We keep hearing from small food makers who still ladle sauces, creams and nut pastes into tubs by hand. I want a bench-top piston filler for them: one operator, two containers at once, same product on both sides, with each dose set separately. Plan on 300 machines a year. Doses run from 125 to 900 ml and should repeat within 1%. Ten 500 ml tubs a minute from the pair is enough. Product can be at 80 C, some of it is oily, and the stiffest paste needs about 2.5 bar behind it. Thirty litres on board, please.

Customers have shop air at 4 to 6 bar and a 230 V socket. The machine gets wet at washing, so no mains voltage inside it. It must fit in 1250 x 500 mm of bench, stand no more than 950 mm high and weigh under 60 kg empty, so two people can lift it. One side must take open tubs 120 mm across and 175 mm tall, standing on the bench. The other must reach 50 mm down into jars with a 35 mm neck. They want a foot control for single doses and a way to run continuously. After an emergency stop or a power cut, nothing may move until someone restarts it on purpose. Everything the product touches must be fit for food and come apart with ordinary hand tools.

It has to cost us no more than 2,200 euros to build. We're an ordinary equipment builder: machining, sheet metal, welding and fitting in house, with the usual outside firms for castings, mouldings, spinning, forgings, extrusions, coatings and catalogue parts.

# The design

**What the paste and the air line demand**

The hard case is stiff paste on weak air: 2.5 bar at the piston from a 4 bar supply. The worst load on the structure comes at 6 bar with a blocked nozzle. The finest dose is 125 ml, where 1% is only 1.25 ml.

**Decisions**

1. **Lying lanes under one hopper.** Each lane runs straight: nozzle, valve, barrel, air cylinder. Standing the lanes up loses. Barrel and cylinder are 294 and 371 mm long, which leaves 285 mm of the 950. A 30 litre hopper 500 mm across needs 153 of that. The remaining 132 mm won't hold a 76 mm valve and a pipe bend, let alone a base. Lying down, the lanes sit 160 mm apart, so two 120 mm tubs fit side by side.

2. **Barrel bore 70 mm, drive bore 63 mm.** The drive gives 3117 mm² x 0.4 MPa = 1247 N. Over the barrel's 3848 mm² that is 3.2 bar. A 50 mm drive gives 785 N, or 2.0 bar, and fails. An 80 mm barrel needs 1257 N for 2.5 bar, before any friction, and fails too. A 60 mm barrel needs 318 mm of stroke for 900 ml and makes the machine nearly 100 mm longer. A tie-rod cylinder of 275 mm stroke suits the 70 mm bore. Between barrel and drive the rod's locknut comes back to 10 mm from the drive's collar, with (3117 - 314) mm² x 0.6 MPa = 1682 N at 6 bar: enough to crush a finger. A fixed sheet guard, held by two M6 screws, covers the rod from the barrel's rear support to the drive's front plate.

3. **A moving switch sets the dose.** A mechanical stop would have to take the full 1870 N at 6 bar. A magnetic switch on a slider carries nothing, so an M10 screw and a small aluminium block are enough. One turn of the handwheel moves it 1.5 mm, or 5.8 ml. Clips on the guide rod limit the stroke to 26 to 270 mm. The rear switch is fixed, so each lane has one home position for starting and for Reset. The price is that a small dose leaves the barrel nearly full.

4. **A driven rotary valve.** Check valves would spend part of the suction, which can never exceed 1 bar, and paste can hold them open. A rotor with 22 mm passages is switched positively. The barrel port faces the nozzle port, with the hopper port between them, so the passage is a T: an L can't join opposite ports. The rotor turns in a PTFE liner, so stainless never rubs on stainless.

5. **A quarter turn from a plain cylinder.** An 80 mm stroke on a 56.5 mm crank gives 90 degrees (2 x 56.5 x sin 45 = 79.9). At 4 bar the weaker, pulling side has 276 N on a 40 mm arm, or 11 Nm. Dry O-rings are estimated to drag 3.7 Nm, still to be tested.

6. **Two different nozzles.** Both shut with an acetal plug on an 8 mm rod, lifted 19 mm by a compact cylinder. The near nozzle has a 26 mm extension for jars, with the seat cut in it 4 mm above its end. A separate tip screwed on below would put the seat 30 mm up and leave 1.5 ml to drip, 1.2% of 125 ml. The far one ends 199 mm above the bench for tubs.

7. **Air returns everything.** Drive, valve and nozzle cylinders of a lane share two air lines from one 5/2 valve. The small cylinders need little air and move first; throttles on the drive make the piston follow.

8. **24 V from a plug-in supply.** Five 3 W coils and a 0.9 W relay draw 15.9 W of its 24 W. A self-holding relay feeds the controls and the dump valve, so a stop or power cut vents the cylinders. After that, Reset works only with the selector on pedal. Pilot air branches off ahead of the dump valve, so the spools shift before the cylinders fill, and a stopped lane goes home without dispensing.

9. **Clamped joints in the food path.** Seven ISO 2852 clamps open by hand. The flanges are 64 mm at hopper and branch and 50.5 mm at the nozzles. The 76 mm barrel needs 91 mm, so customers stock a third gasket size. Seals are food-grade FKM, which oily products don't swell.

**Where the 2,200 euros steers making**

- Base, panels, channels, brackets and rod guards: 304 sheet, all 2 mm, laser-cut and bent. The base is open below, so a hand and a key reach the fittings.
- Hopper and lid: spun 304, with rounded corners that wipe clean.
- Valve bodies: turned from hollow bar. At 600 a year a casting would add tooling and still need every fit machined. Ferrules are coped to the body and welded on; the bore is finished afterwards.
- Barrels: 76 x 3 mm tube, honed after the ferrule is welded on.
- Supports, drive plates, saddles and sliders: 6061 flat bar, milled and anodised. They stay out of the product, and aluminium cuts faster than stainless.
- Pistons and liners: turned PTFE, with slots and ports cut afterwards.
- Cranks: plated mild steel, also outside the product.
- Bought: air cylinders, valves, fittings, clamps, seals, handwheels and electrics.

**Building it from the deck up**

1. Press the clinch nuts into the deck and the end panels, lay in the channels, weld in the end panels and fit the feet.
2. Bolt on the lower barrel supports. Build each drive with its plates, lead screw, slider, switches, handwheel, piston rod and piston. Bolt it down from below; slotted holes at the rear plate take up scatter in cylinder length.
3. Slide the barrel over the piston, close the supports and screw on the rod guard.
4. Build each valve on its saddle, with its crank, clamp it to the barrel and screw the saddle down from above.
5. Fit brackets and valve cylinders.
6. Fit controls and the air-valve rail.
7. Clamp on branch, nozzles and hopper; put on the lid.
8. Run hoses and wires, test for leaks and weigh trial doses.

**Check against the brief**

- Dose 125 to 900 ml, each side separate: met, 100 to 1039 ml (3848 mm² x 26 and 270 mm).
- Repeat within 1%: to be tested. At 125 ml, switch scatter and overrun together may use only 0.32 mm of stroke.
- Ten 500 ml tubs a minute: to be tested. Each lane has 12 s a cycle; delivery in 5 s means 2 m/s through the 8 mm tip.
- 2.5 bar on the paste: 3.2 bar at 4 bar supply before friction, which may take 285 N; friction to be tested.
- 80 C: to be tested hot. The piston grows about 0.54 mm across and has 0.6 mm of room.
- 30 litres: met, about 35 below the lid.
- Bench space 1250 x 500 mm: met, 1117 x 425, from lid to handwheel and over the gauge; pedal and plug-in supply stand apart.
- Height 950 mm: met, 856.
- Under 60 kg: estimated at 54 without crank guards, to be weighed.
- Tubs 120 x 175 mm: met, with 198 mm free under the far nozzle and its clamp.
- Jars: met for jars up to 110 mm tall, which the operator must lift at least 50 mm over the tip and hold there, with 66 mm of nozzle no thicker than 26 mm.
- Pedal, continuous running and deliberate restart: met by the circuit.
- No mains inside: met.
- Wet washing: not shown. Water can run through the deck's 14 mm grommets, round 6 mm hoses, to an open terminal strip. The grommets need sealing, the strip a cover, and the power switch and supply socket splash-proof types.
- Food contact: materials chosen for it; certificates to be collected.
- Hand tools: met with hex keys, spanners, a tommy bar and, for the far nozzle's round posts and the near one's round union nut, pliers.
- 2,200 euros: not costed; bought parts, material and working hours must be priced and summed before release. Catalogue cylinders, flat-bar aluminium, turned valve bodies and one sheet thickness for the base serve it.

**Weak spots**

- At 125 ml some 940 ml stays ahead of the piston. After washing or an empty hopper, a lane must be primed at a long stroke.
- In the middle third of the valve's swing all three ports are partly joined, so the throttles must hold the piston back.
- The near nozzle holds 0.2 ml below its seat and the far one 0.45 ml, which thin liquids may drip. That is 0.16% and 0.36% of 125 ml.
- The near tip is 110 mm above the bench; taller jars must come up past the bench's edge, which leaves tubs no bench to stand on. How tall are the buyer's jars? The machine could stand 94 mm higher (950 - 856), but the far nozzle would then end 118 mm above a 175 mm tub (199 + 94 - 175); check first that hot product doesn't splash.
- The handwheels are at the end away from the nozzles.
- Standing loose, the machine tips at about 114 N sideways at the empty hopper's rim (527 N x 185.5 / 855). It must be bolted to the bench: four M6 clinch nuts beside the feet take screws from under the bench top.
- The cranks swing unguarded. That is a miss, and needs a risk assessment. Fixed guards must enclose them. Still to be worked out are the inner wall, for which the near barrel clamp leaves only 3 mm beside the crank screw, the way out for the valve cylinders' hoses, and room for a hand at the clamp's wing screw.

**To do next**

Design the crank guards, which the model that follows doesn't have; they, the jar height, the splash protection and the costing hold up its release. Weigh the machine with all its guards on, and weigh thin doses from both nozzles.

design.py (build123d, millimetres) builds the pieces and their assembly, and ends with product, the parts list, where each made piece names the folder of its shop programs. Its other words: bodies: what moves as one, the first standing still; joins: how the copies of a body hold; joints: a tree, each at 0 in the pose drawn; stops: copies that meet at the end of a range; loops: pins that close a linkage; couples: gears, screws, belts and cables; cables: drawn only; order: each copy with the way it comes from, and how far; show: about six seconds of the product at work; carries: the load of its use; yearly: how many are made in a year; spec: the ratings, loads, sizes and flows of such a product. Part 1 of 3:

FILE: design.py
"""Double-head pneumatic piston filler, 100 to 1040 ml a head, for products up to 80 C. The nozzles are at -x, the handwheels at +x."""
from math import asin, atan2, degrees, hypot, radians, sqrt, tan

from build123d import *


CUT, UP = Mode.SUBTRACT, (Align.CENTER, Align.CENTER, Align.MIN)
SIDES = (-1, 1)  # near lane, far lane
PITCH = {2.5: 0.45, 3: 0.5, 4: 0.7, 5: 0.8, 6: 1, 8: 1.25, 10: 1.5, 12: 1.75}
CLEAR = {3: 3.4, 4: 4.5, 5: 5.5, 6: 6.6, 8: 9}
FINE = 1.5  # pitch of the M16 to M30 threads
G18, G14, G38 = (9.73, 0.907), (13.16, 1.337), (16.66, 1.337)  # pipe threads, ISO 228

# Base; its heights count down from the deck
BASE_L, BASE_W, BASE_H, SHEET = 900, 420, 162, 2
DECK_R, BEND_R, LIP, PANEL_LIP = 12, 2, 20, 56
ARCH_L, ARCH_H = 450, 75
FOOT_H, FOOT_X, FOOT_Y, BENCH_NUT_Y = 10, 26, 175, 145
DECK = FOOT_H + BASE_H - SHEET
CHANNEL_X, CHANNEL_W, CHANNEL_H = (15, 885), 88, 35
RAIL_X, RAIL_Y, RAIL_DROP = (205, 770), (-154, -128, -62), 40
RAIL_STUDS = [(304, -143), (556, -143)]
AIR_VALVE_X, AIR_VALVE_Y = (290, 575, 700), -88  # one valve a lane, then the dump valve
PILOT_X = 40.5  # M5 port for a lane valve's pilot air
LANE_VALVE = {"body": (-47.5, 47.5), "coils": SIDES, "outlets": (-11.25, 11.25), "supply": 0, "exhausts": (-19.5, 19.5), "pilot": (PILOT_X,), "holes": [(-11, -13), (11, -13)]}
DUMP_VALVE = {"body": (-32.25, 41.25), "coils": (1,), "outlets": (0,), "supply": -9.75, "exhausts": (9.75,), "pilot": (), "holes": [(-22.75, 13), (22.75, 13)]}
AIR_VALVES = LANE_VALVE, LANE_VALVE, DUMP_VALVE
STRIP_X, STRIP_POLES, STRIP_PITCH, STRIP_HOLES = 433, 12, 8, (-40, 40)
TAG_AT, TAG_L, TAG_H, TAG_T, TAG_INSET = (446, -55), 98, 56, 1, 5
TAG_HOLES = [(a * (TAG_L / 2 - TAG_INSET), b * (TAG_H / 2 - TAG_INSET)) for a in SIDES for b in SIDES]
GAUGE_AT, GAUGE_HOLE, CORD_AT, CORD_HOLE = (780, -60), 42.5, (99, -114), 12
SELECTOR_AT, STOP_AT, BUTTON_HOLE = (-170, -45), (140, -32), 22.3
RESET_AT, ROCKER_AT, ROCKER_CUT, SOCKET_AT, SOCKET_HOLE = (188, -80), (-170, -100), (22, 28.5), (-120, -100), 12.2
REGULATOR_AT, REGULATOR_HOLES, AIR_HOLE_AT = (120, -45), (-28, 28), (20, -45)
RELAY_AT, RELAY_HOLES, KEY_HOLE, CLINCH_HOLE = (0, -100), (-19, 19), 16, 8.7
GROMMET_HOLE, HOSE = 18, 6
HOSE_BEND = 5 * HOSE  # radius
SWING_GROMMETS, NOZZLE_GROMMETS = [(190, -142), (190, 142)], [(200, 0), (170, 0)]
FRONT_GROMMETS, REAR_GROMMETS = [(590, 0), (590, 142)], [(835, 0), (835, 142)]
WIRE_GROMMET = (790, -12)  # from the lane's middle

# Lanes
LANE, RISE, BOLT_Y = 80, 60, 30
AXIS = DECK + RISE
VALVE_X, NOZZLE_X, SUPPORT_X, DRIVE_X = 40, -93, (147, 386), 488
PLATE_T, SUPPORT_W, SUPPORT_TOP, SUPPORT_GAP, CAP_SCREW_Y = 16, 110, 46, 2, 47
PLATE_W, PLATE_TOP, COLLAR_HOLE = 106, 40, 40
CAP_SINK, DRIVE_SINK = (11, 6.5), (14, 9)  # counterbores: diameter, depth
DRIVE_BORE, STROKE, DRIVE_CAP, DRIVE_SQUARE, TIE_PITCH, TIE_DEEP = 63, 275, 27.5, 75, 56, 14.5  # tie-rod cylinder SC63; its collar centres it in the front plate
DRIVE_L = 96 + STROKE
DRIVE_SHOULDER, COLLAR_L, DRIVE_PORTS, LOCKNUT_H = 25, 15, (15, DRIVE_L - 15), 8
PLATE_X = (DRIVE_X - PLATE_T / 2, DRIVE_X + DRIVE_L + PLATE_T / 2)
GUARD_X, GUARD_W, GUARD_LOW, GUARD_SCREWS = (SUPPORT_X[1] + PLATE_T / 2 + 2, DRIVE_X), 113, 4 - RISE, (-12, 12)  # water drains under it
BARREL_D, BARREL_BORE, BARREL_L = 76, 70, 294
PISTON_L, PISTON_D, PISTON_ROOT, PISTON_GROOVE, PISTON_RINGS = 33, 69.4, 64, 4.6, (6, 14.5)
PISTON_ROD_D, PISTON_ROD_L = 22, 52
ROD_HEAD, SLOT_Z, SLOT_H, SLOT_PLAY = 40, 20, 6, 1  # the rod's head lies in a T slot of the piston
LEAD_AT, GUIDE_AT, GUIDE_D, GUIDE_HOLE = (-43.5, -32), (-43.5, -17), 8, 8.2
LEAD_L, JOURNAL, JOURNAL_L, LEAD_FLAT = DRIVE_L - 2, 7.95, (17, 40), (3.5, 12)
WHEEL_GAP, HUB_SCREW_Z = 0.2, 11  # the lead screw's shoulder and the handwheel's hub locate it on the rear plate
WHEEL_SCREW_Z = PLATE_T + 2 * WHEEL_GAP + HUB_SCREW_Z
SLIDER_X, SLIDER_W, SLIDER_L, SLIDER_Y, SLIDER_SCREWS = (718, 625), 16, 20, (-41, 11), (-5, 5)
SWITCH_W, SWITCH_L = 10, 20
HOME_TURN = 20  # round the tube toward its tie rod, so that the dose switch's lead passes under the home switch
HOME_X = DRIVE_X + (DRIVE_L + STROKE) / 2  # middle of the drive piston, at rest
DOSE_X = (HOME_X - STROKE + 5, HOME_X - 26)  # two clips on the guide rod keep the slider's middle between these
GUIDE_L = DRIVE_L + 2 * PLATE_T

# Rotary valve
VALVE_D, VALVE_L, VALVE_BORE, VALVE_FLAT, PORT, PORT_FLARE, COPE_FOOT = 76, 68, 50, 37, 22, 30, 32
VALVE_BOLTS, COVER_CIRCLE, COVER_T, SPIGOT = (-18, 18), 31.5, 7, 2
STEM_SPIGOT, STEM_FLOOR = 5, 2.5  # the stem cover's lip backs the O-ring on the liner's nose
LINER_END, LINER_BORE, LINER_FLANGE, LINER_ROOT, LINER_GROOVE = -30.5, 44, 3, 47.5, 2.2
LINER_NOSE = STEM_SPIGOT + LINER_GROOVE - VALVE_L / 2
LINER_RINGS = (LINER_NOSE - LINER_GROOVE / 2, 15.5)
DOWEL_AT, DOWEL_D, DOWEL_DEEP = (0, -COVER_CIRCLE), 4, 7.5  # the liner's flange seats only with its ports in line
THRUST_T, THRUST_HOLE, BEARING_D, BEARING_L, BEARING_FLANGE = 2, 21, 23, 20, (30, 1.5)
ROTOR_D, ROTOR_L, ROTOR_ROOT, ROTOR_GROOVE, ROTOR_RINGS = 43.9, 59.6, 39.4, 3.6, (-20, 25)
STEM_D, STEM_ENDS, CENTRE_HOLE = 20, (16, 15), (4, 3)  # the near and the far rotor each fit only their own crank
KEY_W, KEY_L, SEAT_DEEP, KEYWAY_DEEP = 5, 10, 3, 2.3  # DIN 6885
SADDLE_W, SADDLE_Y, SADDLE_STEP, SADDLE_H = 44, (-42, 72), 15, RISE - VALVE_FLAT
SADDLE_HOLES, SADDLE_SINK = [(-13, 60), (13, 60)], (11, 9.5)
CRANK_R, CRANK_W, CRANK_T, CRANK_Z, CRANK_ENDS, SLIT, PINCH_Y = 56.5, 25, 12, 82, (-28, 69), 1.5, -19
PIVOT_X, PIVOT_H, BALL_W, TAIL_W, SWING, SWING_STROKE = 330, 29, 14, 16, 45, 80
SWING_Y = LANE + CRANK_Z + (CRANK_T + BALL_W) / 2 + 2  # with a washer
# Round cylinder of 32 bore, as DSNU-32; its lengths count from the pivot, with the rod in
SWING_TUBE, SWING_NOSE, SWING_TIP, SWING_THREAD = (33, 64.5 + SWING_STROKE), 109.5 + SWING_STROKE, 139.5 + SWING_STROKE, 22
SWING_CAP_D, SWING_CAP_L, SWING_FLAT, PIVOT_D, ROD_END_L = 38, 19, 17.5, 10, 43
SWING_PORTS = (SWING_TUBE[0] - SWING_CAP_L / 2, SWING_TUBE[1] + SWING_CAP_L / 2)
BRACKET_L, BRACKET_W, BRACKET_EYE, BRACKET_HOLES = (-12, 28), TAIL_W + 2 * SHEET + 0.6, 11, (-3, 18)
# Half-way, the crank is square to the line from the cylinder's pivot through its two end places.
REACH = hypot(PIVOT_X - VALVE_X, RISE - PIVOT_H)
LEAN = degrees(atan2(RISE - PIVOT_H, PIVOT_X - VALVE_X) + asin(SWING_STROKE / 2 / REACH))
KEY_ANGLES = (90 - SWING - LEAN, 90 + SWING + LEAN)  # of the near and the far rotor
CRANK_PIN = Vector(VALVE_X, 0, AXIS) + Vector(0, 0, CRANK_R).rotate(Axis.Y, LEAN)
PIVOT = Vector(PIVOT_X, 0, DECK + PIVOT_H)
SWING_L = (CRANK_PIN - PIVOT).length
SWING_OUT = SWING_L - sqrt(REACH ** 2 - (SWING_STROKE / 2) ** 2) + SWING_STROKE / 2  # how far its rod is out

# Clamp joints, ISO 2852: flange diameter and its gasket's bead circle. The joints' places count from the valve's axis.
BEAD = {50.5: 43.5, 64: 56.5, 91: 83.5}
FLANGE_T, FLANGE_SLOPE, GASKET_GAP, BEAD_R = 2.85, tan(radians(20)), 1.6, 1
TOP_JOINT, BARREL_JOINT, OUTLET_JOINT, HOPPER_JOINT = 68, 66, 81, 179
FACE = GASKET_GAP / 2
BOW_D, BOW_WALL, BOW_H, BOW_HOLE, STUB_L, COPE_LAND = 38, 2, 52, 32, 14, 8
BOW_R = 50  # leaves a straight between the bends for the bender's clamp
BOW_Z = TOP_JOINT + FACE + STUB_L
COPE_Z = HOPPER_JOINT - FACE - BOW_Z - BOW_H
OUTLET_D, OUTLET_BORE, INLET_D, INLET_BORE, INLET_FOOT, HOPPER_NECK = 32, 28, 19, 15, 11, 20

# Hopper and lid: radius and height of the face that lies on the mandrel, and the radii at its corners
HOPPER_T, HOPPER_H, LID_T, LID_H = 1.2, 424, 1, 20
HOPPER_LINE = [(23.5, 0), (27, 0), (199, 196), (199, HOPPER_H), (209, HOPPER_H), (209, HOPPER_H - 6)], [4, 10, 4.5, 4.5]
LID_LINE = [(3.3, 0), (52, 0), (70, 17), (108, 17), (114, 14.5), (147, 14.5), (155, 9), (189, 9), (196, LID_H), (210, LID_H)], [4] * 8
HOPPER_Z = AXIS + HOPPER_JOINT + FACE + HOPPER_NECK + HOPPER_T

# Nozzles; their heights count from the inlet
NOZZLE_BORE, NEEDLE_D, NEEDLE_STUDS, PLUG_L, TIP_BORE, SEAT_SLOPE, LIFT = 16, 8, (12, 6.5), 20, 8, 0.6, 19
PLUG_FLATS, PLUG_FLAT_L = 9, 6  # for a spanner, at the end away from the seat
COMPACT_W, COMPACT_L, COMPACT_HOLES, COMPACT_OUT, COMPACT_PORTS = 36, 49.5, 25.5, 23.5, (8, 42)
LANTERN_Z, LANTERN_H, LANTERN_FLANGE, LANTERN_D, WINDOW = 18, 56, 10, 28, (37, 14, 14)
NOZZLE_D, LONG_TOP, LONG_END, TIP_SEAT, TIP_END = 30, 29, -47, -116, -120
SHORT_TOP, SHORT_SEAT, SHORT_END, GLAND_D, GLAND_T, POST_L, POST_STUD = 39, -22, -31, 48, 3, 38, 9
BUSH_FLANGE, BUSH_RING, BUSH_ROOT, BUSH_SEAL_Z, GLAND_HOLE = 5, 2.6, 13.5, -3, 9
COMPACT_Z = (LANTERN_Z + LANTERN_H, SHORT_TOP + GLAND_T + POST_L)
PLUG_Z = [seat - 1.5 * SEAT_SLOPE + PLUG_L for seat in (TIP_SEAT, SHORT_SEAT)]
NEEDLE_L = [top - COMPACT_OUT - plug for top, plug in zip(COMPACT_Z, PLUG_Z)]

# Tapped blind holes (thread, its depth, depth of the drill)
DECK_TAP, CAP_TAP, COVER_TAP, VALVE_TAP = (6, 14, 17), (6, 12, 15), (5, 7, 9), (6, 8, 9.6)
KNOB_TAP, PLUG_TAP, POST_TAP, COUPLER_TAP = (6, 11, 13), (5, 13.5, 15), (4, 9, 10.5), (16, 27, 30)

DECK_SCREWS = [(x, y) for x in (*SUPPORT_X, PLATE_X[0]) for y in (-BOLT_Y, BOLT_Y)]
REAR_SCREWS = [(PLATE_X[1], y) for y in (-BOLT_Y, BOLT_Y)]  # their slots take up the scatter of a drive's length
LANE_HOLES = [(CLEAR[6], DECK_SCREWS), ((10, CLEAR[6]), REAR_SCREWS)]
SADDLE_SCREWS = [(VALVE_X + x, s * (LANE - y)) for s in SIDES for x, y in SADDLE_HOLES]
BRACKET_SCREWS = [(PIVOT_X + x, s * SWING_Y) for s in SIDES for x in BRACKET_HOLES]
WIRE_GROMMETS = [(WIRE_GROMMET[0], s * LANE + WIRE_GROMMET[1]) for s in SIDES]
GROMMETS = SWING_GROMMETS + NOZZLE_GROMMETS + FRONT_GROMMETS + REAR_GROMMETS + WIRE_GROMMETS
TAG_RIVETS = [(TAG_AT[0] + x, TAG_AT[1] + z) for x, z in TAG_HOLES]
AIR_VALVE_SCREWS = [(x + a, AIR_VALVE_Y + b) for x, valve in zip(AIR_VALVE_X, AIR_VALVES) for a, b in valve["holes"]]
STRIP_SCREWS = [(STRIP_X + x, AIR_VALVE_Y) for x in STRIP_HOLES]
REGULATOR_SCREWS = [(REGULATOR_AT[0] + y, REGULATOR_AT[1]) for y in REGULATOR_HOLES]
RELAY_SCREWS = [(RELAY_AT[0] + y, RELAY_AT[1]) for y in RELAY_HOLES]

# Holes in sheet: diameter and places
DECK_HOLES = [(d, [(x, s * LANE + y) for s in SIDES for x, y in places]) for d, places in LANE_HOLES] + [(CLEAR[5], BRACKET_SCREWS + RAIL_STUDS), (GROMMET_HOLE, GROMMETS), (CLINCH_HOLE, SADDLE_SCREWS)]
WALL_HOLES = [(GAUGE_HOLE, [GAUGE_AT]), (CORD_HOLE, [CORD_AT]), (3.1, TAG_RIVETS)]
FRONT_HOLES = [(BUTTON_HOLE, [SELECTOR_AT, STOP_AT, RESET_AT])]
REAR_HOLES = [(ROCKER_CUT, [ROCKER_AT]), (SOCKET_HOLE, [SOCKET_AT]), (CLEAR[3], RELAY_SCREWS), (CLEAR[4], REGULATOR_SCREWS), (GROMMET_HOLE, [AIR_HOLE_AT])]
REAR_LIP_HOLES = [(KEY_HOLE, [(x - BASE_L, s * LANE + y) for s in SIDES for x, y in REAR_SCREWS])]  # a key reaches the screws above through these
CHANNEL_HOLES = LANE_HOLES + [(26, [WIRE_GROMMET])]
SHELF_HOLES = [(CLEAR[4], AIR_VALVE_SCREWS), (2.9, STRIP_SCREWS), (KEY_HOLE, [(x, -LANE - BOLT_Y) for x in (SUPPORT_X[1], PLATE_X[0])])]


def ferrule(flange, tube, length):
    """Outside of a clamp ferrule, from its face at z = 0."""
    return [(flange, 0), (flange, FLANGE_T), (tube, FLANGE_T + (flange - tube) / 2 * FLANGE_SLOPE), (tube, length)]


def land(d, z0, z1, low=0, high=0):
    """A plain diameter with a chamfer at either end; in a bore the chamfers are negative."""
    return [(d - 2 * low, z0)] * (low != 0) + [(d, z0 + abs(low)), (d, z1 - abs(high))] + [(d - 2 * high, z1)] * (high != 0)


# Sections of the turned pieces: outside and bore, as (diameter, z) with z rising
STUB_BORE = BOW_D - 2 * BOW_WALL
TOP_L, BACK_L, OUT_L = (joint - FACE - COPE_FOOT for joint in (TOP_JOINT, BARREL_JOINT, OUTLET_JOINT))
INLET_COPE = VALVE_X - OUTLET_JOINT - FACE - NOZZLE_X
INLET_L = INLET_COPE - INLET_FOOT
HOPPER_FERRULE = ferrule(64, 51, HOPPER_NECK), land(47, 0, HOPPER_NECK)
BRANCH_NECK = ferrule(64, BOW_D, COPE_Z - COPE_LAND), land(STUB_BORE, 0, COPE_Z - COPE_LAND, -6.5)
BRANCH_FERRULE = ferrule(64, BOW_D, STUB_L), land(STUB_BORE, 0, STUB_L, -6.5)
TOP_FERRULE = ferrule(64, BOW_D, TOP_L), land(STUB_BORE, 0, TOP_L, -6.5)
OUTLET_FERRULE = ferrule(50.5, OUTLET_D, OUT_L), land(OUTLET_BORE, 0, OUT_L)
REDUCER = ferrule(91, BARREL_D, 9) + land(BOW_D, 20, BACK_L), [(BARREL_BORE, 0)] + land(STUB_BORE, 14, BACK_L)
BARREL_FERRULE = ferrule(91, BARREL_D, STUB_L), land(BARREL_BORE, 0, STUB_L)
NOZZLE_INLET = ferrule(50.5, INLET_D, INLET_L), land(INLET_BORE, 0, INLET_L, (INLET_BORE - OUTLET_BORE) / 2)
# A ferrule is coped to what it is welded on: that diameter, and how far its axis lies from the ferrule's face
NECK_COPE, NOZZLE_COPE = (BOW_D, COPE_Z), (NOZZLE_D, INLET_COPE)
TOP_COPE, BACK_COPE, OUT_COPE = ((VALVE_D, joint - FACE) for joint in (TOP_JOINT, BARREL_JOINT, OUTLET_JOINT))
BARREL = land(BARREL_D, 0, BARREL_L, 0, 0.5), land(BARREL_BORE, 0, BARREL_L - 5) + [(BARREL_BORE + 3, BARREL_L)]
PISTON = land(PISTON_D, 0, PISTON_L, 1, 1), []
PISTON_ROD = land(ROD_HEAD, 0, SLOT_H - 0.1, 0.5) + land(PISTON_ROD_D, SLOT_H - 0.1, PISTON_ROD_L, 0, 1), []
LEAD_SCREW = land(JOURNAL, -JOURNAL_L[0], 0, 0.5) + land(10, 0, LEAD_L) + land(JOURNAL, LEAD_L, LEAD_L + JOURNAL_L[1], 0, 0.5), []
VALVE_BODY = land(VALVE_D, -VALVE_L / 2, VALVE_L / 2, 0.5, 0.5), land(VALVE_BORE, -VALVE_L / 2, VALVE_L / 2, -0.5, -0.5)
LINER_TOP = VALVE_L / 2 + LINER_FLANGE
LINER = (land(LINER_ROOT, LINER_END, LINER_NOSE, 0.3) + land(VALVE_BORE - 0.1, LINER_NOSE, VALVE_L / 2, 0.2) + land(VALVE_D, VALVE_L / 2, LINER_TOP),
         land(LINER_BORE, LINER_END, LINER_TOP, -0.6, -0.6))  # slides out by hand; its free end leaves it room to grow
THRUST_WASHER = land(LINER_BORE - 0.2, 0, THRUST_T), land(THRUST_HOLE, 0, THRUST_T)
STEM_TOP = CRANK_Z + CRANK_T / 2 + 1
ROTORS = [(land(ROTOR_D, -ROTOR_L / 2, ROTOR_L / 2, 1, 1) + land(STEM_D - 0.05, ROTOR_L / 2, CRANK_Z - CRANK_T / 2)
           + land(end - 0.03, CRANK_Z - CRANK_T / 2, STEM_TOP, 0, 0.5), []) for end in STEM_ENDS]
BLIND_COVER = land(LINER_BORE - 0.2, -SPIGOT, LINER_FLANGE) + land(VALVE_D, LINER_FLANGE, COVER_T, 0, 1.5), []
STEM_COVER = (land(VALVE_BORE - 0.05, -STEM_SPIGOT, 0) + land(VALVE_D, 0, COVER_T, 0, 1.5) + land(28, COVER_T, 20, 0, 1),
              land(LINER_ROOT + 0.4, -STEM_SPIGOT, -STEM_FLOOR) + land(BEARING_D, -STEM_FLOOR, 20))
BEARING = land(BEARING_FLANGE[0], -BEARING_FLANGE[1], 0) + land(BEARING_D + 0.06, 0, BEARING_L, 0, 0.5), land(STEM_D, -BEARING_FLANGE[1], BEARING_L)
GUIDE_ROD = land(GUIDE_D, 0, GUIDE_L), []
PIVOT_PIN = land(PIVOT_D - 0.1, -BRACKET_W - 4, 0, 0.5) + land(15, 0, 3, 0, 0.8), []
KNOB = land(20, 0, 11) + [(56, 13)] + land(64, 15, 20, 0, 1.5), []
LONG_BODY = (land(NOZZLE_D, LONG_END, LANTERN_Z, 1) + land(24, LANTERN_Z, LONG_TOP, 0, 1),
             land(21, LONG_END, LONG_END + 1.6) + land(NOZZLE_BORE, LONG_END + 1.6, LONG_TOP, 0, -0.7))

SHORT_BODY = (land(24, SHORT_END, SHORT_END + 11, 1) + land(NOZZLE_D, SHORT_END + 11, SHORT_TOP - 7, 1) + land(GLAND_D, SHORT_TOP - 7, SHORT_TOP, 0.5),
              land(TIP_BORE, SHORT_END, SHORT_SEAT) + land(NOZZLE_BORE, SHORT_SEAT + 4 * SEAT_SLOPE, SHORT_TOP - BUSH_FLANGE, 0, -0.7)
              + land(21.5, SHORT_TOP - BUSH_FLANGE, SHORT_TOP))
LANTERN = (land(LANTERN_D, 0, LANTERN_H - LANTERN_FLANGE) + land(50, LANTERN_H - LANTERN_FLANGE, LANTERN_H),
           land(24, 0, 13.5) + land(22.5, 13.5, 16) + land(GLAND_HOLE, 16, 26) + land(16, 26, LANTERN_H))
EXTENSION = (land(26, TIP_END, LONG_END - 4, 3) + land(28, LONG_END - 4, LONG_END),
             land(TIP_BORE, TIP_END, TIP_SEAT) + land(NOZZLE_BORE, TIP_SEAT + 4 * SEAT_SLOPE, LONG_END))
UNION_NUT = land(34, -7, 11, 1, 1), land(26.5, -7, -4) + land(28.5, -4, -1.5) + land(30, -1.5, 11)

BUSH = land(NOZZLE_BORE - 0.1, -6, 0, 0.5) + land(21, 0, BUSH_FLANGE), land(8.2, -6, BUSH_FLANGE - BUSH_RING) + land(11.4, BUSH_FLANGE - BUSH_RING, BUSH_FLANGE)
PLUG = [(5, -PLUG_L)] + land(11, 3 * SEAT_SLOPE - PLUG_L, 0, 0, 1), []
POST = land(4, -POST_STUD, 0, 0.5) + land(7, 0, POST_L), []
NEEDLES = [(land(5, -NEEDLE_STUDS[0], 0, 0.5) + land(NEEDLE_D, 0, n, 0, 0.5) + land(5, n, n + NEEDLE_STUDS[1], 0, 0.5), []) for n in NEEDLE_L]

# Grooves for seals and clips, and thread reliefs (root diameter, from z, to z)
PISTON_GROOVES = [(PISTON_ROOT, z - PISTON_GROOVE / 2, z + PISTON_GROOVE / 2) for z in PISTON_RINGS]
ROTOR_GROOVES = [(ROTOR_ROOT, z - ROTOR_GROOVE / 2, z + ROTOR_GROOVE / 2) for z in ROTOR_RINGS]
LINER_GROOVES = [(LINER_ROOT, LINER_RINGS[1] - LINER_GROOVE / 2, LINER_RINGS[1] + LINER_GROOVE / 2)]
GUIDE_GROOVES = [(7, z - 0.5, z + 0.5) for z in (x + s * (SLIDER_L / 2 + 0.5) - DRIVE_X + PLATE_T for x, s in zip(DOSE_X, SIDES))]
PIN_GROOVES = [(8, -BRACKET_W - 1.4, -BRACKET_W - 0.3)]
POST_GROOVES = [(3, -1.5, 0)]
LONG_GROOVES, SHORT_GROOVES = [(21.8, LANTERN_Z, LANTERN_Z + 3), (27.8, LONG_END + 11, LONG_END + 14)], [(21.8, SHORT_END + 8, SHORT_END + 11)]
BUSH_GROOVES = [(BUSH_ROOT, BUSH_SEAL_Z - 1.1, BUSH_SEAL_Z + 1.1)]
NEEDLE_GROOVES = [[(3.8, -1.5, 0), (3.8, n, n + 1.5)] for n in NEEDLE_L]

# Blind holes for a tommy bar (diameter, z, how far past the axis)
ROD_TOMMY, NEEDLE_TOMMIES = (6, 15, 2), [(3, n - 5, 1.5) for n in NEEDLE_L]


def section(outside, bore=()):
    """Half the section of a turned piece, in the XZ plane."""
    back = list(bore) or [(0, outside[0][1]), (0, outside[-1][1])]
    return Face(Wire.make_polygon([(d / 2, 0, z) for d, z in outside + back[::-1]]))


def strip(plane, points, radii, thickness):
    """Section of formed sheet: the metal lies to the right of the line."""
    with BuildSketch(plane) as sketch:
        with BuildLine():
            FilletPolyline(*points, radius=radii)
            offset(amount=thickness, side=Side.RIGHT)
        make_face()
    return sketch.sketch


def openings(holes):
    """Round holes and rectangular cut-outs as one sketch."""
    with BuildSketch() as sketch:
        for size, places in holes:
            with Locations(*places):
                Rectangle(*size) if isinstance(size, tuple) else Circle(size / 2)
    return sketch.sketch


def pierce(plane, holes):
    extrude(plane * openings(holes), 2 * SHEET, both=True, mode=CUT)


def disc(d, z0, z1, mode=Mode.ADD):
    with Locations((0, 0, z0)):
        Cylinder(d / 2, z1 - z0, align=UP, mode=mode)


def block(x, y, z, mode=Mode.ADD):
    with Locations((x[0], y[0], z[0])):
        Box(x[1] - x[0], y[1] - y[0], z[1] - z[0], align=Align.MIN, mode=mode)


def hexagon(flats, z0, z1, mode=Mode.ADD):
    with BuildSketch(Plane.XY.offset(z0)) as sketch:
        RegularPolygon(flats / 2, 6, major_radius=False)
    extrude(sketch.sketch, z1 - z0, dir=(0, 0, 1), mode=mode)


def tapped(d, thread, depth):
    """A blind tapped hole, down from z = 0."""
    disc(d, -thread, 0, CUT)
    disc(d - PITCH.get(d, FINE), -depth, 0, CUT)


def facing(x, y, z, way):
    """A place whose z points along way."""
    return Location(Plane((x, y, z), z_dir=way))


# Base

def make_base():
    y, z = BASE_W / 2, -BASE_H
    line = [(y - LIP, z), (y, z), (y, 0), (-y, 0), (-y, z), (LIP - y, z)][::-1]
    with BuildPart() as base:
        extrude(strip(Plane.YZ, line, [r + SHEET for r in (BEND_R, DECK_R, DECK_R, BEND_R)], SHEET), BASE_L, dir=(1, 0, 0))
        with BuildSketch(Plane.XZ):
            with Locations((BASE_L / 2, z - ARCH_H / 2)):
                RectangleRounded(ARCH_L, 3 * ARCH_H, ARCH_H - 2 * SHEET)
        extrude(amount=y, both=True, mode=CUT)
        pierce(Plane.XY, DECK_HOLES)
        pierce(Plane.XZ.offset(y), WALL_HOLES)
    return base.part


def make_panel(holes, inward, lip_holes=()):
    """An end panel; its outer face is x = 0, and its lip, turned up at the edge, carries two feet and two nuts for screws from under the bench."""
    y, low = BASE_W / 2 - SHEET, SHEET - BASE_H
    line = [(inward * PANEL_LIP, low + LIP), (inward * PANEL_LIP, low), (0, low), (0, low + 2 * LIP)][::inward]
    with BuildPart() as panel:
        extrude(strip(Plane.XZ, line, BEND_R + SHEET, SHEET), y - 3, both=True)
        with BuildSketch(Plane.YZ) as wall:
            Polygon((-y, low + 3 * SHEET), (y, low + 3 * SHEET), (y, -SHEET), (-y, -SHEET), align=None)
            fillet(wall.vertices().group_by(Axis.Y)[-1], DECK_R)
        extrude(amount=inward * SHEET)
        pierce(Plane.YZ, holes)
        pierce(Plane.XY.offset(low), [(CLEAR[6], [(inward * FOOT_X, s * FOOT_Y) for s in SIDES]), (CLINCH_HOLE, [(inward * FOOT_X, s * BENCH_NUT_Y) for s in SIDES]), *lip_holes])
    return panel.part


def make_stiffener():
    y = CHANNEL_W / 2
    with BuildPart() as channel:
        line = [(-y, -CHANNEL_H), (-y, 0), (y, 0), (y, -CHANNEL_H)]
        extrude(strip(Plane.YZ.offset(CHANNEL_X[0]), line, BEND_R + SHEET, SHEET), CHANNEL_X[1] - CHANNEL_X[0], dir=(1, 0, 0))
        pierce(Plane.XY, CHANNEL_HOLES)
    return channel.part


def make_valve_rail():
    line = [(RAIL_Y[0], 0), (RAIL_Y[1], 0), (RAIL_Y[1], -RAIL_DROP), (RAIL_Y[2], -RAIL_DROP)]
    with BuildPart() as rail:
        extrude(strip(Plane.YZ.offset(RAIL_X[0]), line, [BEND_R + SHEET, BEND_R], SHEET), RAIL_X[1] - RAIL_X[0], dir=(1, 0, 0))
        pierce(Plane.XY, [(CLEAR[5], RAIL_STUDS)])
        pierce(Plane.XY.offset(-RAIL_DROP), SHELF_HOLES)
    return rail.part


def make_rating_plate():
    with BuildPart() as plate:
        with BuildSketch():
            RectangleRounded(TAG_L, TAG_H, 2)
        extrude(amount=TAG_T)
        pierce(Plane.XY, [(3.1, TAG_HOLES)])
    return plate.part


def bracket_cheek():
    """A cheek of the pivot bracket, above its bend."""
    with BuildSketch() as cheek:
        with BuildLine():
            CenterArc((0, PIVOT_H), BRACKET_EYE, 0, 360)
            Line(*[(x, BEND_R + 2 * SHEET) for x in BRACKET_L])
        make_hull()
    return cheek.sketch


def make_pivot_bracket():
    y, knee = BRACKET_W / 2, BEND_R + 2 * SHEET
    with BuildPart() as bracket:
        line = [(y, knee), (y, 0), (-y, 0), (-y, knee)]
        extrude(strip(Plane.YZ.offset(BRACKET_L[0]), line, BEND_R + SHEET, SHEET), BRACKET_L[1] - BRACKET_L[0], dir=(1, 0, 0))
        for s in SIDES:
            extrude(Plane.XZ.offset(s * y) * bracket_cheek(), SHEET, dir=(0, s, 0))
            pierce(Plane.XZ.offset(s * y), [(PIVOT_D + 0.2, [(0, PIVOT_H)])])
        pierce(Plane.XY, [(CLEAR[5], [(x, 0) for x in BRACKET_HOLES])])
    return bracket.part


# Turned and spun pieces

def make_turned(shape, grooves=(), tap=None, end=1, tommy=None):
    """A turned piece with its grooves, and a tapped hole in its upper (1) or lower (-1) end."""
    with BuildPart() as piece:
        revolve(section(*shape), Axis.Z)
        for root, z0, z1 in grooves:
            revolve(section(land(100, z0, z1), land(root, z0, z1)), Axis.Z, mode=CUT)
        if tap:
            with Locations(facing(0, 0, shape[0][-1 if end > 0 else 0][1], (0, 0, end))):
                tapped(*tap)
        if tommy:
            with Locations(facing(0, tommy[2], tommy[1], (0, -1, 0))):
                disc(tommy[0], 0, 20, CUT)
    return piece.part


def make_ferrule(shape, cope=None):
    with BuildPart() as piece:
        revolve(section(*shape), Axis.Z)
        Torus(BEAD[shape[0][0][0]] / 2, BEAD_R, mode=CUT)  # groove for the gasket's bead
        if cope:
            with Locations(facing(0, 0, cope[1], (0, 1, 0))):
                disc(cope[0], -BOW_D, BOW_D, CUT)
    return piece.part


def make_spun(line, thickness):
    with BuildPart() as shell:
        revolve(strip(Plane.XZ, *line, thickness), Axis.Z)
    return shell.part


def make_branch_bow():
    with BuildPart() as bow:
        with BuildLine(Plane.YZ):
            FilletPolyline((-LANE, 0), (-LANE, BOW_H), (LANE, BOW_H), (LANE, 0), radius=BOW_R)
        with BuildSketch():
            with Locations((0, -LANE)):
                Circle(BOW_D / 2)
                Circle(STUB_BORE / 2, mode=CUT)
        sweep()
        disc(BOW_HOLE, BOW_H, BOW_H + BOW_D, CUT)
    return bow.part


# Rotary valve: its axis is z, and y is up

VALVE_PORTS = [((0, 1, 0), STUB_BORE), ((1, 0, 0), STUB_BORE), ((-1, 0, 0), OUTLET_BORE)]  # each flares to the bore of its ferrule
COVER_SCREWS = PolarLocations(COVER_CIRCLE, 3, 90).local_locations


def flare_depth(bore):
    return (bore - PORT) / 2 / tan(radians(PORT_FLARE))


def make_valve_body():
    """Both ends are alike, so that it serves either lane."""
    with BuildPart() as body:
        revolve(section(*VALVE_BODY), Axis.Z)
        block((-VALVE_D, VALVE_D), (-VALVE_D, -VALVE_FLAT), (-VALVE_L, VALVE_L), CUT)  # stands on the saddle
        for way, bore in VALVE_PORTS:
            with Locations(facing(0, 0, 0, way)):
                disc(PORT, 0, VALVE_D, CUT)
                with Locations((0, 0, VALVE_D / 2 - flare_depth(bore))):
                    Cone(PORT / 2, bore - PORT / 2, 2 * flare_depth(bore), align=UP, mode=CUT)
        with Locations(*[facing(0, -VALVE_FLAT, z, (0, -1, 0)) for z in VALVE_BOLTS]):
            tapped(*VALVE_TAP)
        with Locations(*[Rot(0, turn, 0) * Pos(0, 0, VALVE_L / 2) for turn in (0, 180)]):
            with Locations(*COVER_SCREWS):
                tapped(*COVER_TAP)
            with Locations(DOWEL_AT):
                disc(DOWEL_D, -DOWEL_DEEP, 0, CUT)  # reamed
                disc(DOWEL_D - 0.3, -DOWEL_DEEP - 1, 0, CUT)
    return body.part


def make_liner():
    """Its flange lies under the blind cover, on the same screws."""
    with BuildPart() as liner:
        add(make_turned(LINER, LINER_GROOVES))
        with Locations(*[facing(0, 0, 0, way) for way, _ in VALVE_PORTS]):
            disc(PORT, 0, VALVE_D, CUT)
        with Locations(*COVER_SCREWS):
            Hole(CLEAR[5] / 2)
        with Locations(DOWEL_AT):
            Hole(DOWEL_D / 2 + 0.1)
    return liner.part


def make_rotor(k):
    """The near (0) or far (1) rotor."""
    with BuildPart() as rotor:
        add(make_turned(ROTORS[k], ROTOR_GROOVES))
        disc(CENTRE_HOLE[0], STEM_TOP - CENTRE_HOLE[1], STEM_TOP, CUT)
        with Locations(*[facing(0, 0, 0, way) for way in ((1, 0, 0), (-1, 0, 0), (0, -1, 0))]):
            disc(PORT, 0, ROTOR_D, CUT)  # T passage
        with BuildSketch(Plane.YZ.rotated((0, 0, KEY_ANGLES[k])).offset(STEM_ENDS[k] / 2 - SEAT_DEEP)):
            with Locations((0, CRANK_Z)):
                SlotOverall(KEY_L, KEY_W, rotation=90)  # keyseat
        extrude(amount=KEY_W, mode=CUT)
    return rotor.part


def make_cover(shape):
    with BuildPart() as cover:
        revolve(section(*shape), Axis.Z)
        with Locations(*COVER_SCREWS):
            Hole(CLEAR[5] / 2)
    return cover.part


def make_saddle():
    """It stays on its valve. Two screws from above hold its tail, which lies between the lanes"""
    with BuildPart() as saddle:
        block((-SADDLE_W / 2, SADDLE_W / 2), SADDLE_Y, (0, SADDLE_STEP))
        Box(SADDLE_W, VALVE_L - 2, SADDLE_H, align=UP)
        with Locations(*[facing(0, y, 0, (0, 0, -1)) for y in VALVE_BOLTS]):
            CounterBoreHole(CLEAR[6] / 2, SADDLE_SINK[0] / 2, SADDLE_SINK[1])
        with Locations(*SADDLE_HOLES):
            Hole(CLEAR[6] / 2)
    return saddle.part


def make_crank(bore):
    x, z = CRANK_W / 2, CRANK_T / 2
    with BuildPart() as crank:
        block((-x, x), CRANK_ENDS, (-z, z))
        Hole(bore / 2)
        block((-KEY_W / 2, KEY_W / 2), (0, bore / 2 + KEYWAY_DEEP), (-z, z), CUT)
        block((-SLIT / 2, SLIT / 2), (CRANK_ENDS[0], 0), (-z, z), CUT)
        with Locations((0, CRANK_R)):
            Hole(10 / 2)  # M10
        with Locations(facing(0, PINCH_Y, 0, (-1, 0, 0))):
            disc(CLEAR[5], 0, x, CUT)
            disc(5, -x, 0, CUT)  # M5
    return crank.part


# Metering and drive: z runs along the lane, y is up

def deck_taps():
    with Locations(*[facing(x, -RISE, 0, (0, -1, 0)) for x in (-BOLT_Y, BOLT_Y)]):
        tapped(*DECK_TAP)


def make_piston():
    """It drops over the rod's head, and is free to centre itself in the barrel."""
    with BuildPart() as piston:
        add(make_turned(PISTON, PISTON_GROOVES))
        for width, height in ((ROD_HEAD, SLOT_H), (PISTON_ROD_D, PISTON_L)):
            with BuildSketch(Plane.XY.offset(SLOT_Z)):
                SlotCenterPoint((0, -PISTON_D / 2), (0, 0), width + 2 * SLOT_PLAY)
            extrude(amount=height, mode=CUT)
    return piston.part


def make_support():
    with BuildPart() as support:
        block((-SUPPORT_W / 2, SUPPORT_W / 2), (-RISE, -SUPPORT_GAP / 2), (-PLATE_T / 2, PLATE_T / 2))
        disc(BARREL_D, -PLATE_T, PLATE_T, CUT)
        with Locations(*[facing(s * CAP_SCREW_Y, -SUPPORT_GAP / 2, 0, (0, 1, 0)) for s in SIDES]):
            tapped(*CAP_TAP)
        deck_taps()
    return support.part


def make_support_cap():
    with BuildPart() as cap:
        block((-SUPPORT_W / 2, SUPPORT_W / 2), (SUPPORT_GAP / 2, SUPPORT_TOP), (-PLATE_T / 2, PLATE_T / 2))
        disc(BARREL_D, -PLATE_T, PLATE_T, CUT)
        with Locations(*[facing(s * CAP_SCREW_Y, SUPPORT_TOP, 0, (0, 1, 0)) for s in SIDES]):
            CounterBoreHole(CLEAR[6] / 2, CAP_SINK[0] / 2, CAP_SINK[1])
    return cap.part


TIES = [(a * TIE_PITCH / 2, b * TIE_PITCH / 2) for a in SIDES for b in SIDES]


def make_drive_plate(outward):
    """The front (-1) or rear (1) plate of a drive."""
    with BuildPart() as plate:
        block((-PLATE_W / 2, PLATE_W / 2), (-RISE, PLATE_TOP), (-PLATE_T / 2, PLATE_T / 2))
        with Locations(*[facing(x, y, outward * PLATE_T / 2, (0, 0, outward)) for x, y in TIES]):
            CounterBoreHole(CLEAR[8] / 2, DRIVE_SINK[0] / 2, DRIVE_SINK[1])
        if outward < 0:
            Hole(COLLAR_HOLE / 2)
            with Locations(*[facing(y, PLATE_TOP, 0, (0, 1, 0)) for y in GUARD_SCREWS]):
                tapped(*CAP_TAP)
        with Locations(LEAD_AT):
            Hole(8 / 2)  # reamed
        with Locations(GUIDE_AT):
            Hole(GUIDE_HOLE / 2)
        with Locations(facing(*GUIDE_AT, 0, (-1, 0, 0))):
            disc(5, 0, PLATE_W, CUT)  # M5
        deck_taps()
    return plate.part


def make_rod_guard():
    """It lies on the front plate and covers the piston rod as far as the barrel's rear support; x runs along the lane."""
    y, top = GUARD_W / 2, PLATE_TOP + SHEET
    with BuildPart() as guard:
        line = [(-y, GUARD_LOW), (-y, top), (y, top), (y, GUARD_LOW)]
        extrude(strip(Plane.YZ.offset(GUARD_X[0]), line, BEND_R + SHEET, SHEET), GUARD_X[1] - GUARD_X[0], dir=(1, 0, 0))
        pierce(Plane.XY.offset(PLATE_TOP), [(CLEAR[6], [(PLATE_X[0], at) for at in GUARD_SCREWS])])
    return guard.part


def make_lead_screw():
    with BuildPart() as screw:
        revolve(section(*LEAD_SCREW), Axis.Z)
        with Locations((0, LEAD_FLAT[0] + 1, LEAD_L + WHEEL_SCREW_Z)):
            Box(10, 2, LEAD_FLAT[1], mode=CUT)  # flat for the handwheel's set screw
    return screw.part


def make_slider():
    x, z = SLIDER_W / 2, SLIDER_L / 2
    with BuildPart() as slider:
        block((-x, x), SLIDER_Y, (-z, z))
        block((x - SWITCH_W, x), (-SWITCH_W / 2, SWITCH_W / 2), (-z, z), CUT)
        with Locations((0, LEAD_AT[1])):
            Hole(10 / 2)  # M10
        with Locations((0, GUIDE_AT[1])):
            Hole(GUIDE_HOLE / 2)
        with Locations(facing(0, GUIDE_AT[1], 0, (-1, 0, 0))):
            disc(4, 0, x, CUT)  # M4
        with Locations(*[facing(x - SWITCH_W / 2, 0, at, (0, 1, 0)) for at in SLIDER_SCREWS]):
            disc(3, 0, SLIDER_Y[1], CUT)  # M3
    return slider.part


# Nozzles

COMPACT_SCREWS = [(a * COMPACT_HOLES / 2, b * COMPACT_HOLES / 2) for a in SIDES for b in SIDES]

def make_nozzle_body(shape, grooves, taps=()):
    with BuildPart() as body:
        add(make_turned(shape, grooves))
        with Locations(facing(0, 0, 0, (1, 0, 0))):
            disc(INLET_BORE, 0, INLET_D, CUT)
        for at in taps:
            with Locations(at):
                Hole(4 / 2)  # M4
    return body.part


def make_lantern():
    with BuildPart() as lantern:
        revolve(section(*LANTERN), Axis.Z)
        with BuildSketch():
            RectangleRounded(COMPACT_W, COMPACT_W, 2)
        extrude(amount=LANTERN_H, mode=Mode.INTERSECT)
        with BuildSketch(Plane.XZ):
            with Locations((0, WINDOW[0])):
                RectangleRounded(*WINDOW[1:], 5.5)
        extrude(amount=LANTERN_D, mode=CUT)
        with Locations(*COMPACT_SCREWS):
            Hole(4 / 2)  # M4
    return lantern.part


def make_plug():
    with BuildPart() as plug:
        add(make_turned(PLUG, tap=PLUG_TAP))
        with Locations(*[(0, s * (PLUG_FLATS / 2 + 1), -PLUG_FLAT_L) for s in SIDES]):
            Box(NOZZLE_BORE, 2, PLUG_FLAT_L, align=UP, mode=CUT)
    return plug.part


def make_gland_plate():
    with BuildPart() as plate:
        disc(GLAND_D, 0, GLAND_T)
        pierce(Plane.XY, [(GLAND_HOLE, [(0, 0)]), (CLEAR[4], COMPACT_SCREWS)])
    return plate.part


# Standard parts and clamps

HEAD = {2.5: (4.5, 2), 3: (5.5, 2.5), 4: (7, 3), 5: (8.5, 4), 6: (10, 5), 8: (13, 6), 10: (16, 8)}  # head diameter, key

NUT = {2.5: (5, 2), 3: (5.5, 2.4), 4: (7, 3.2), 5: (8, 6.2), 6: (10, 5.2), 10: (16, 5), 12: (14, 4.3), 16: (24, LOCKNUT_H)}  # across flats, height


def make_cap_screw(d, length):
    with BuildPart() as screw:
        revolve(section(land(d, -length, 0, d / 10) + land(HEAD[d][0], 0, d, 0, d / 10)), Axis.Z)
        hexagon(HEAD[d][1], 0.45 * d, d, CUT)
    return screw.part


def make_button_screw():
    with BuildPart() as screw:
        revolve(section(land(5, -12, 0, 0.6) + land(9.5, 0, 0.5) + [(7.6, 1.9), (4, 2.75)]), Axis.Z)
        hexagon(3, 1, 3, CUT)
    return screw.part


def make_set_screw(d, length):
    with BuildPart() as screw:
        revolve(section(land(d, -length, 0, 0.6)), Axis.Z)
        hexagon(d / 2, -2, 0, CUT)
    return screw.part


def make_nut(d):
    with BuildPart() as nut:
        hexagon(NUT[d][0], 0, NUT[d][1])
        Hole(d / 2)
    return nut.part


def make_dome_nut():
    with BuildPart() as nut:
        disc(7.6, 0, 10)
        fillet(nut.edges().sort_by(Axis.Z)[-1], 3.7)
        hexagon(8, 0, 4)
        disc(5, 0, 7.5, CUT)
    return nut.part


def make_ring(outside, bore, height):
    with BuildPart() as ring:
        disc(outside, 0, height)
        Hole(bore / 2)
    return ring.part


def make_e_clip(groove, thickness):
    with BuildPart() as clip:
        add(make_ring(2 * groove, groove, thickness))
        block((0.6 - groove / 2, groove / 2 - 0.6), (-groove, 0), (0, thickness), CUT)
    return clip.part


def make_clinch_nut():
    return make_turned((land(CLINCH_HOLE, -0.9, 0) + land(11, 0, 4), land(6, -0.9, 4)))


def make_rivet():
    with BuildPart() as rivet:
        revolve(section([(2, -4.6), (5.2, -3)] + land(3, -3, 0) + [(5.2, 0), (2, 1.6)]), Axis.Z)
    return rivet.part


def make_key():
    with BuildPart() as key:
        with BuildSketch(Plane.YZ):
            SlotOverall(KEY_L, KEY_W, rotation=90)
        extrude(amount=KEY_W)
    return key.part


def make_o_ring(bore, cord):
    with BuildPart() as ring:
        Torus((bore + cord) / 2, cord / 2)
    return ring.part


def make_gasket(flange, bore):
    with BuildPart() as gasket:
        revolve(section(land(flange, -1, 1), land(bore, -1, 1)), Axis.Z)  # 2 thick, squeezed to GASKET_GAP
        with Locations((0, 0, -FACE), (0, 0, FACE)):
            Torus(BEAD[flange] / 2, BEAD_R)
    return gasket.part


LINK_PIN = 4.5  # from the split between the jaws


def make_clamp_jaw(flange):
    """Half a clamp: the screw's lug is at +x, the hinge's at -x."""
    r, root = flange / 2 + 6.5, FACE + FLANGE_T
    vee = [(flange - 9, root + 4.5 * FLANGE_SLOPE), (flange + 2, root - FLANGE_SLOPE)]
    with BuildPart() as jaw:
        disc(2 * r, -8, 8)
        fillet(jaw.edges().filter_by(GeomType.CIRCLE), 5)
        block((0, r + 14), (0, 12), (-6, 6))
        block((-r - 7, 0), (0, 8), (-5, 5))
        revolve(section([(d, -z) for d, z in vee] + vee[::-1]), Axis.Z, mode=CUT)
        Hole(flange / 2 - 4.5)
        with Locations((-r - 3.5, LINK_PIN)):
            Hole(3.2 / 2)
        split(bisect_by=Plane.XZ.offset(-1), keep=Keep.BOTTOM)
    return jaw.part


def make_clamp_link():
    with BuildPart() as link:
        with BuildSketch(Plane.YZ):
            RectangleRounded(22, 16, 3)
            Rectangle(16, 10.2, mode=CUT)
        extrude(amount=3, both=True)
        with Locations(*[(0, s * LINK_PIN) for s in SIDES]):
            Hole(3 / 2)
    return link.part


def make_clamp_loop():
    with BuildPart() as loop:
        with BuildSketch(Plane.YZ):
            with Locations((5, 0)):
                RectangleRounded(44, 19, 4)
            with Locations((4, 0)):
                Rectangle(32, 14, mode=CUT)
        extrude(amount=5, both=True)
        with Locations(facing(0, 0, 0, (0, 1, 0))):
            disc(6, 0, 30, CUT)  # M6
    return loop.part


def make_wing_screw():
    with BuildPart() as screw:
        revolve(section(land(6, 0, 22, 0.6) + [(10, 22), (8, 30)]), Axis.Z)
        with BuildSketch(Plane.YZ):
            for s in SIDES:
                SlotCenterPoint((s * 7, 31), (s * 11.5, 36), 8)
        extrude(amount=1.3, both=True)
    return screw.part


# Bought air cylinders and fittings

def make_drive_caps():
    with BuildPart() as caps:
        for z in (0, DRIVE_L - DRIVE_CAP):
            with BuildSketch(Plane.XY.offset(z)):
                RectangleRounded(DRIVE_SQUARE, DRIVE_SQUARE, 6)
            extrude(amount=DRIVE_CAP)
        with Locations(*[facing(0, DRIVE_SQUARE / 2, z, (0, 1, 0)) for z in DRIVE_PORTS]):
            disc(G38[0], -10, 0, CUT)
        disc(COLLAR_HOLE - 0.1, -COLLAR_L, 0)
        revolve(section(land(30, -COLLAR_L, 1.5 - COLLAR_L), land(24, -COLLAR_L, 1.5 - COLLAR_L)), Axis.Z, mode=CUT)  # round the wiper's lip
        disc(20.2, -COLLAR_L, DRIVE_CAP, CUT)
        with Locations(*TIES):
            disc(8, 0, TIE_DEEP, CUT)
            disc(8, DRIVE_L - TIE_DEEP, DRIVE_L, CUT)
    return caps.part


def make_drive_tube():
    with BuildPart() as tube:
        disc(DRIVE_BORE + 6, DRIVE_CAP, DRIVE_L - DRIVE_CAP)
        disc(DRIVE_BORE, 0, DRIVE_L, CUT)
        with Locations(*TIES):
            disc(8, DRIVE_CAP, DRIVE_L - DRIVE_CAP)
    return tube.part


def make_drive_rod():
    back = DRIVE_CAP + STROKE
    return make_turned((land(16, -DRIVE_SHOULDER - 32, -DRIVE_SHOULDER, 1) + land(20, -DRIVE_SHOULDER, back) + land(DRIVE_BORE - 0.2, back, DRIVE_L - DRIVE_CAP), []))


def make_swing_cylinder():
    """Its pivot is the x axis."""
    tail, nose = SWING_TUBE[0] - SWING_CAP_L, SWING_TUBE[1] + SWING_CAP_L
    with BuildPart() as body:
        revolve(section(land(SWING_CAP_D, tail, SWING_TUBE[0], 2, 1) + land(33.6, *SWING_TUBE) + land(SWING_CAP_D, SWING_TUBE[1], nose, 1, 2)
                        + land(30, nose, SWING_NOSE, 0, 1)), Axis.Z)
        for s in SIDES:
            block((-SWING_CAP_D, SWING_CAP_D), sorted((s * SWING_FLAT, s * SWING_CAP_D)), (0, nose), CUT)  # flats on the caps
        block((-TAIL_W / 2, TAIL_W / 2), (-BRACKET_EYE, BRACKET_EYE), (0, tail))
        with Locations(facing(0, 0, 0, (1, 0, 0))):
            disc(2 * BRACKET_EYE, -TAIL_W / 2, TAIL_W / 2)
            Hole(PIVOT_D / 2)
        disc(32, *SWING_TUBE, CUT)
        disc(12.2, SWING_TUBE[1], SWING_NOSE, CUT)
        with Locations(*[facing(0, SWING_FLAT, z, (0, 1, 0)) for z in SWING_PORTS]):
            disc(G18[0], -7, 0, CUT)
    return body.part


def make_swing_rod():
    piston, shoulder = SWING_TUBE[1] - SWING_STROKE, SWING_TIP - SWING_THREAD
    return make_turned((land(31.8, SWING_TUBE[0], piston) + land(12, piston, shoulder) + land(10, shoulder, SWING_TIP, 0, 0.8), []))


def make_rod_end():
    with BuildPart() as eye:
        Cylinder(13, 10.5, rotation=(0, 90, 0))
        fillet(eye.edges().filter_by(GeomType.CIRCLE), 1.5)
        disc(15, -ROD_END_L, -11)
        hexagon(17, -ROD_END_L, 6.5 - ROD_END_L)
        disc(10, -ROD_END_L, 20 - ROD_END_L, CUT)
        Sphere(9.55, mode=CUT)
    return eye.part


def make_rod_end_ball():
    with BuildPart() as ball:
        Sphere(9.5)
        Box(20, 20, BALL_W, mode=Mode.INTERSECT)
        Hole(10 / 2)
    return ball.part


def make_compact_cylinder():
    with BuildPart() as body:
        with BuildSketch():
            RectangleRounded(COMPACT_W, COMPACT_W, 3)
            for turn in (0, 180, 270):
                with Locations(*[Rot(0, 0, turn) * Pos(COMPACT_W / 2, y) for y in (-5, 5)]):
                    Rectangle(6, 3, mode=CUT)  # sensor slots
        extrude(amount=COMPACT_L)
        disc(20, 10, 40, CUT)
        disc(10.2, 0, 10, CUT)
        disc(22, COMPACT_L - 2, COMPACT_L, CUT)
        with Locations(*[(x, y, COMPACT_L) for x, y in COMPACT_SCREWS]):
            CounterBoreHole(5.2 / 2, 9 / 2, 7)
        with Locations(*[facing(0, COMPACT_W / 2, z, (0, 1, 0)) for z in COMPACT_PORTS]):
            disc(5, -5, 0, CUT)
    return body.part


def make_compact_rod():
    return make_turned((land(10, -COMPACT_OUT, 11) + land(19.8, 11, 40 - LIFT), []), tap=(5, 8, 10), end=-1)


def spout(z0, z1):
    """The socket of a push-in fitting, with its release collar."""
    disc(12, z0, z1 - 3)
    disc(9, z0, z1)
    disc(12, z1 - 1.5, z1)
    disc(HOSE + 0.2, z1 - 12, z1, CUT)


def make_fitting(thread):
    with BuildPart() as fitting:
        disc(thread, -6, 0)
        hexagon(thread + 3.3, 0, 8)
        spout(0, 18)
        Hole(2)
    return fitting.part


def make_elbow():
    with BuildPart() as elbow:
        disc(5, -4, 0)
        hexagon(9, 0, 4)
        disc(11, 4, 18)
        with Locations(facing(0, 0, 12, (1, 0, 0))):
            spout(0, 22)
    return elbow.part


BANJOS = (14, 30, 46)


def make_triple_fitting():
    """Three banjos on one hollow bolt, which is tightened from its end."""
    with BuildPart() as fitting:
        disc(G14[0], -8, 0)
        disc(18, 0, 54)
        hexagon(17, 54, 60)
        with Locations(*[facing(0, 0, z, (1, 0, 0)) for z in BANJOS]):
            spout(0, 24)
    return fitting.part


def make_soft_start():
    with BuildPart() as valve:
        disc(G14[0], -8, 0)
        disc(20, 0, 33)
        hexagon(17, 33, 45)
        disc(G14[0], 35, 45, CUT)
        Hole(3)
    return valve.part


def make_gauge_fitting():
    with BuildPart() as fitting:
        hexagon(14, 0, 12)
        spout(12, 26)
        disc(G18[0], 0, 9, CUT)
        Hole(2)
    return fitting.part


def make_throttle():
    with BuildPart() as stem:
        revolve(section(land(G38[0], -8, 0, 0.7) + land(20, 0, 3) + land(12, 3, 19) + land(5, 19, 30) + land(11, 30, 35, 0.5, 1)), Axis.Z)
        hexagon(17, 19, 23)
        hexagon(10, 24, 27)  # lock nut
    return stem.part


def make_throttle_banjo():
    with BuildPart() as banjo:
        disc(20, 3, 19)
        with Locations(facing(0, 0, 12, (1, 0, 0))):
            spout(0, 28)
        Hole(6)
    return banjo.part


def air_port(x, side):
    return Location(Plane((x, side * 17.5, -11), (0, 0, -1), (0, side, 0)))
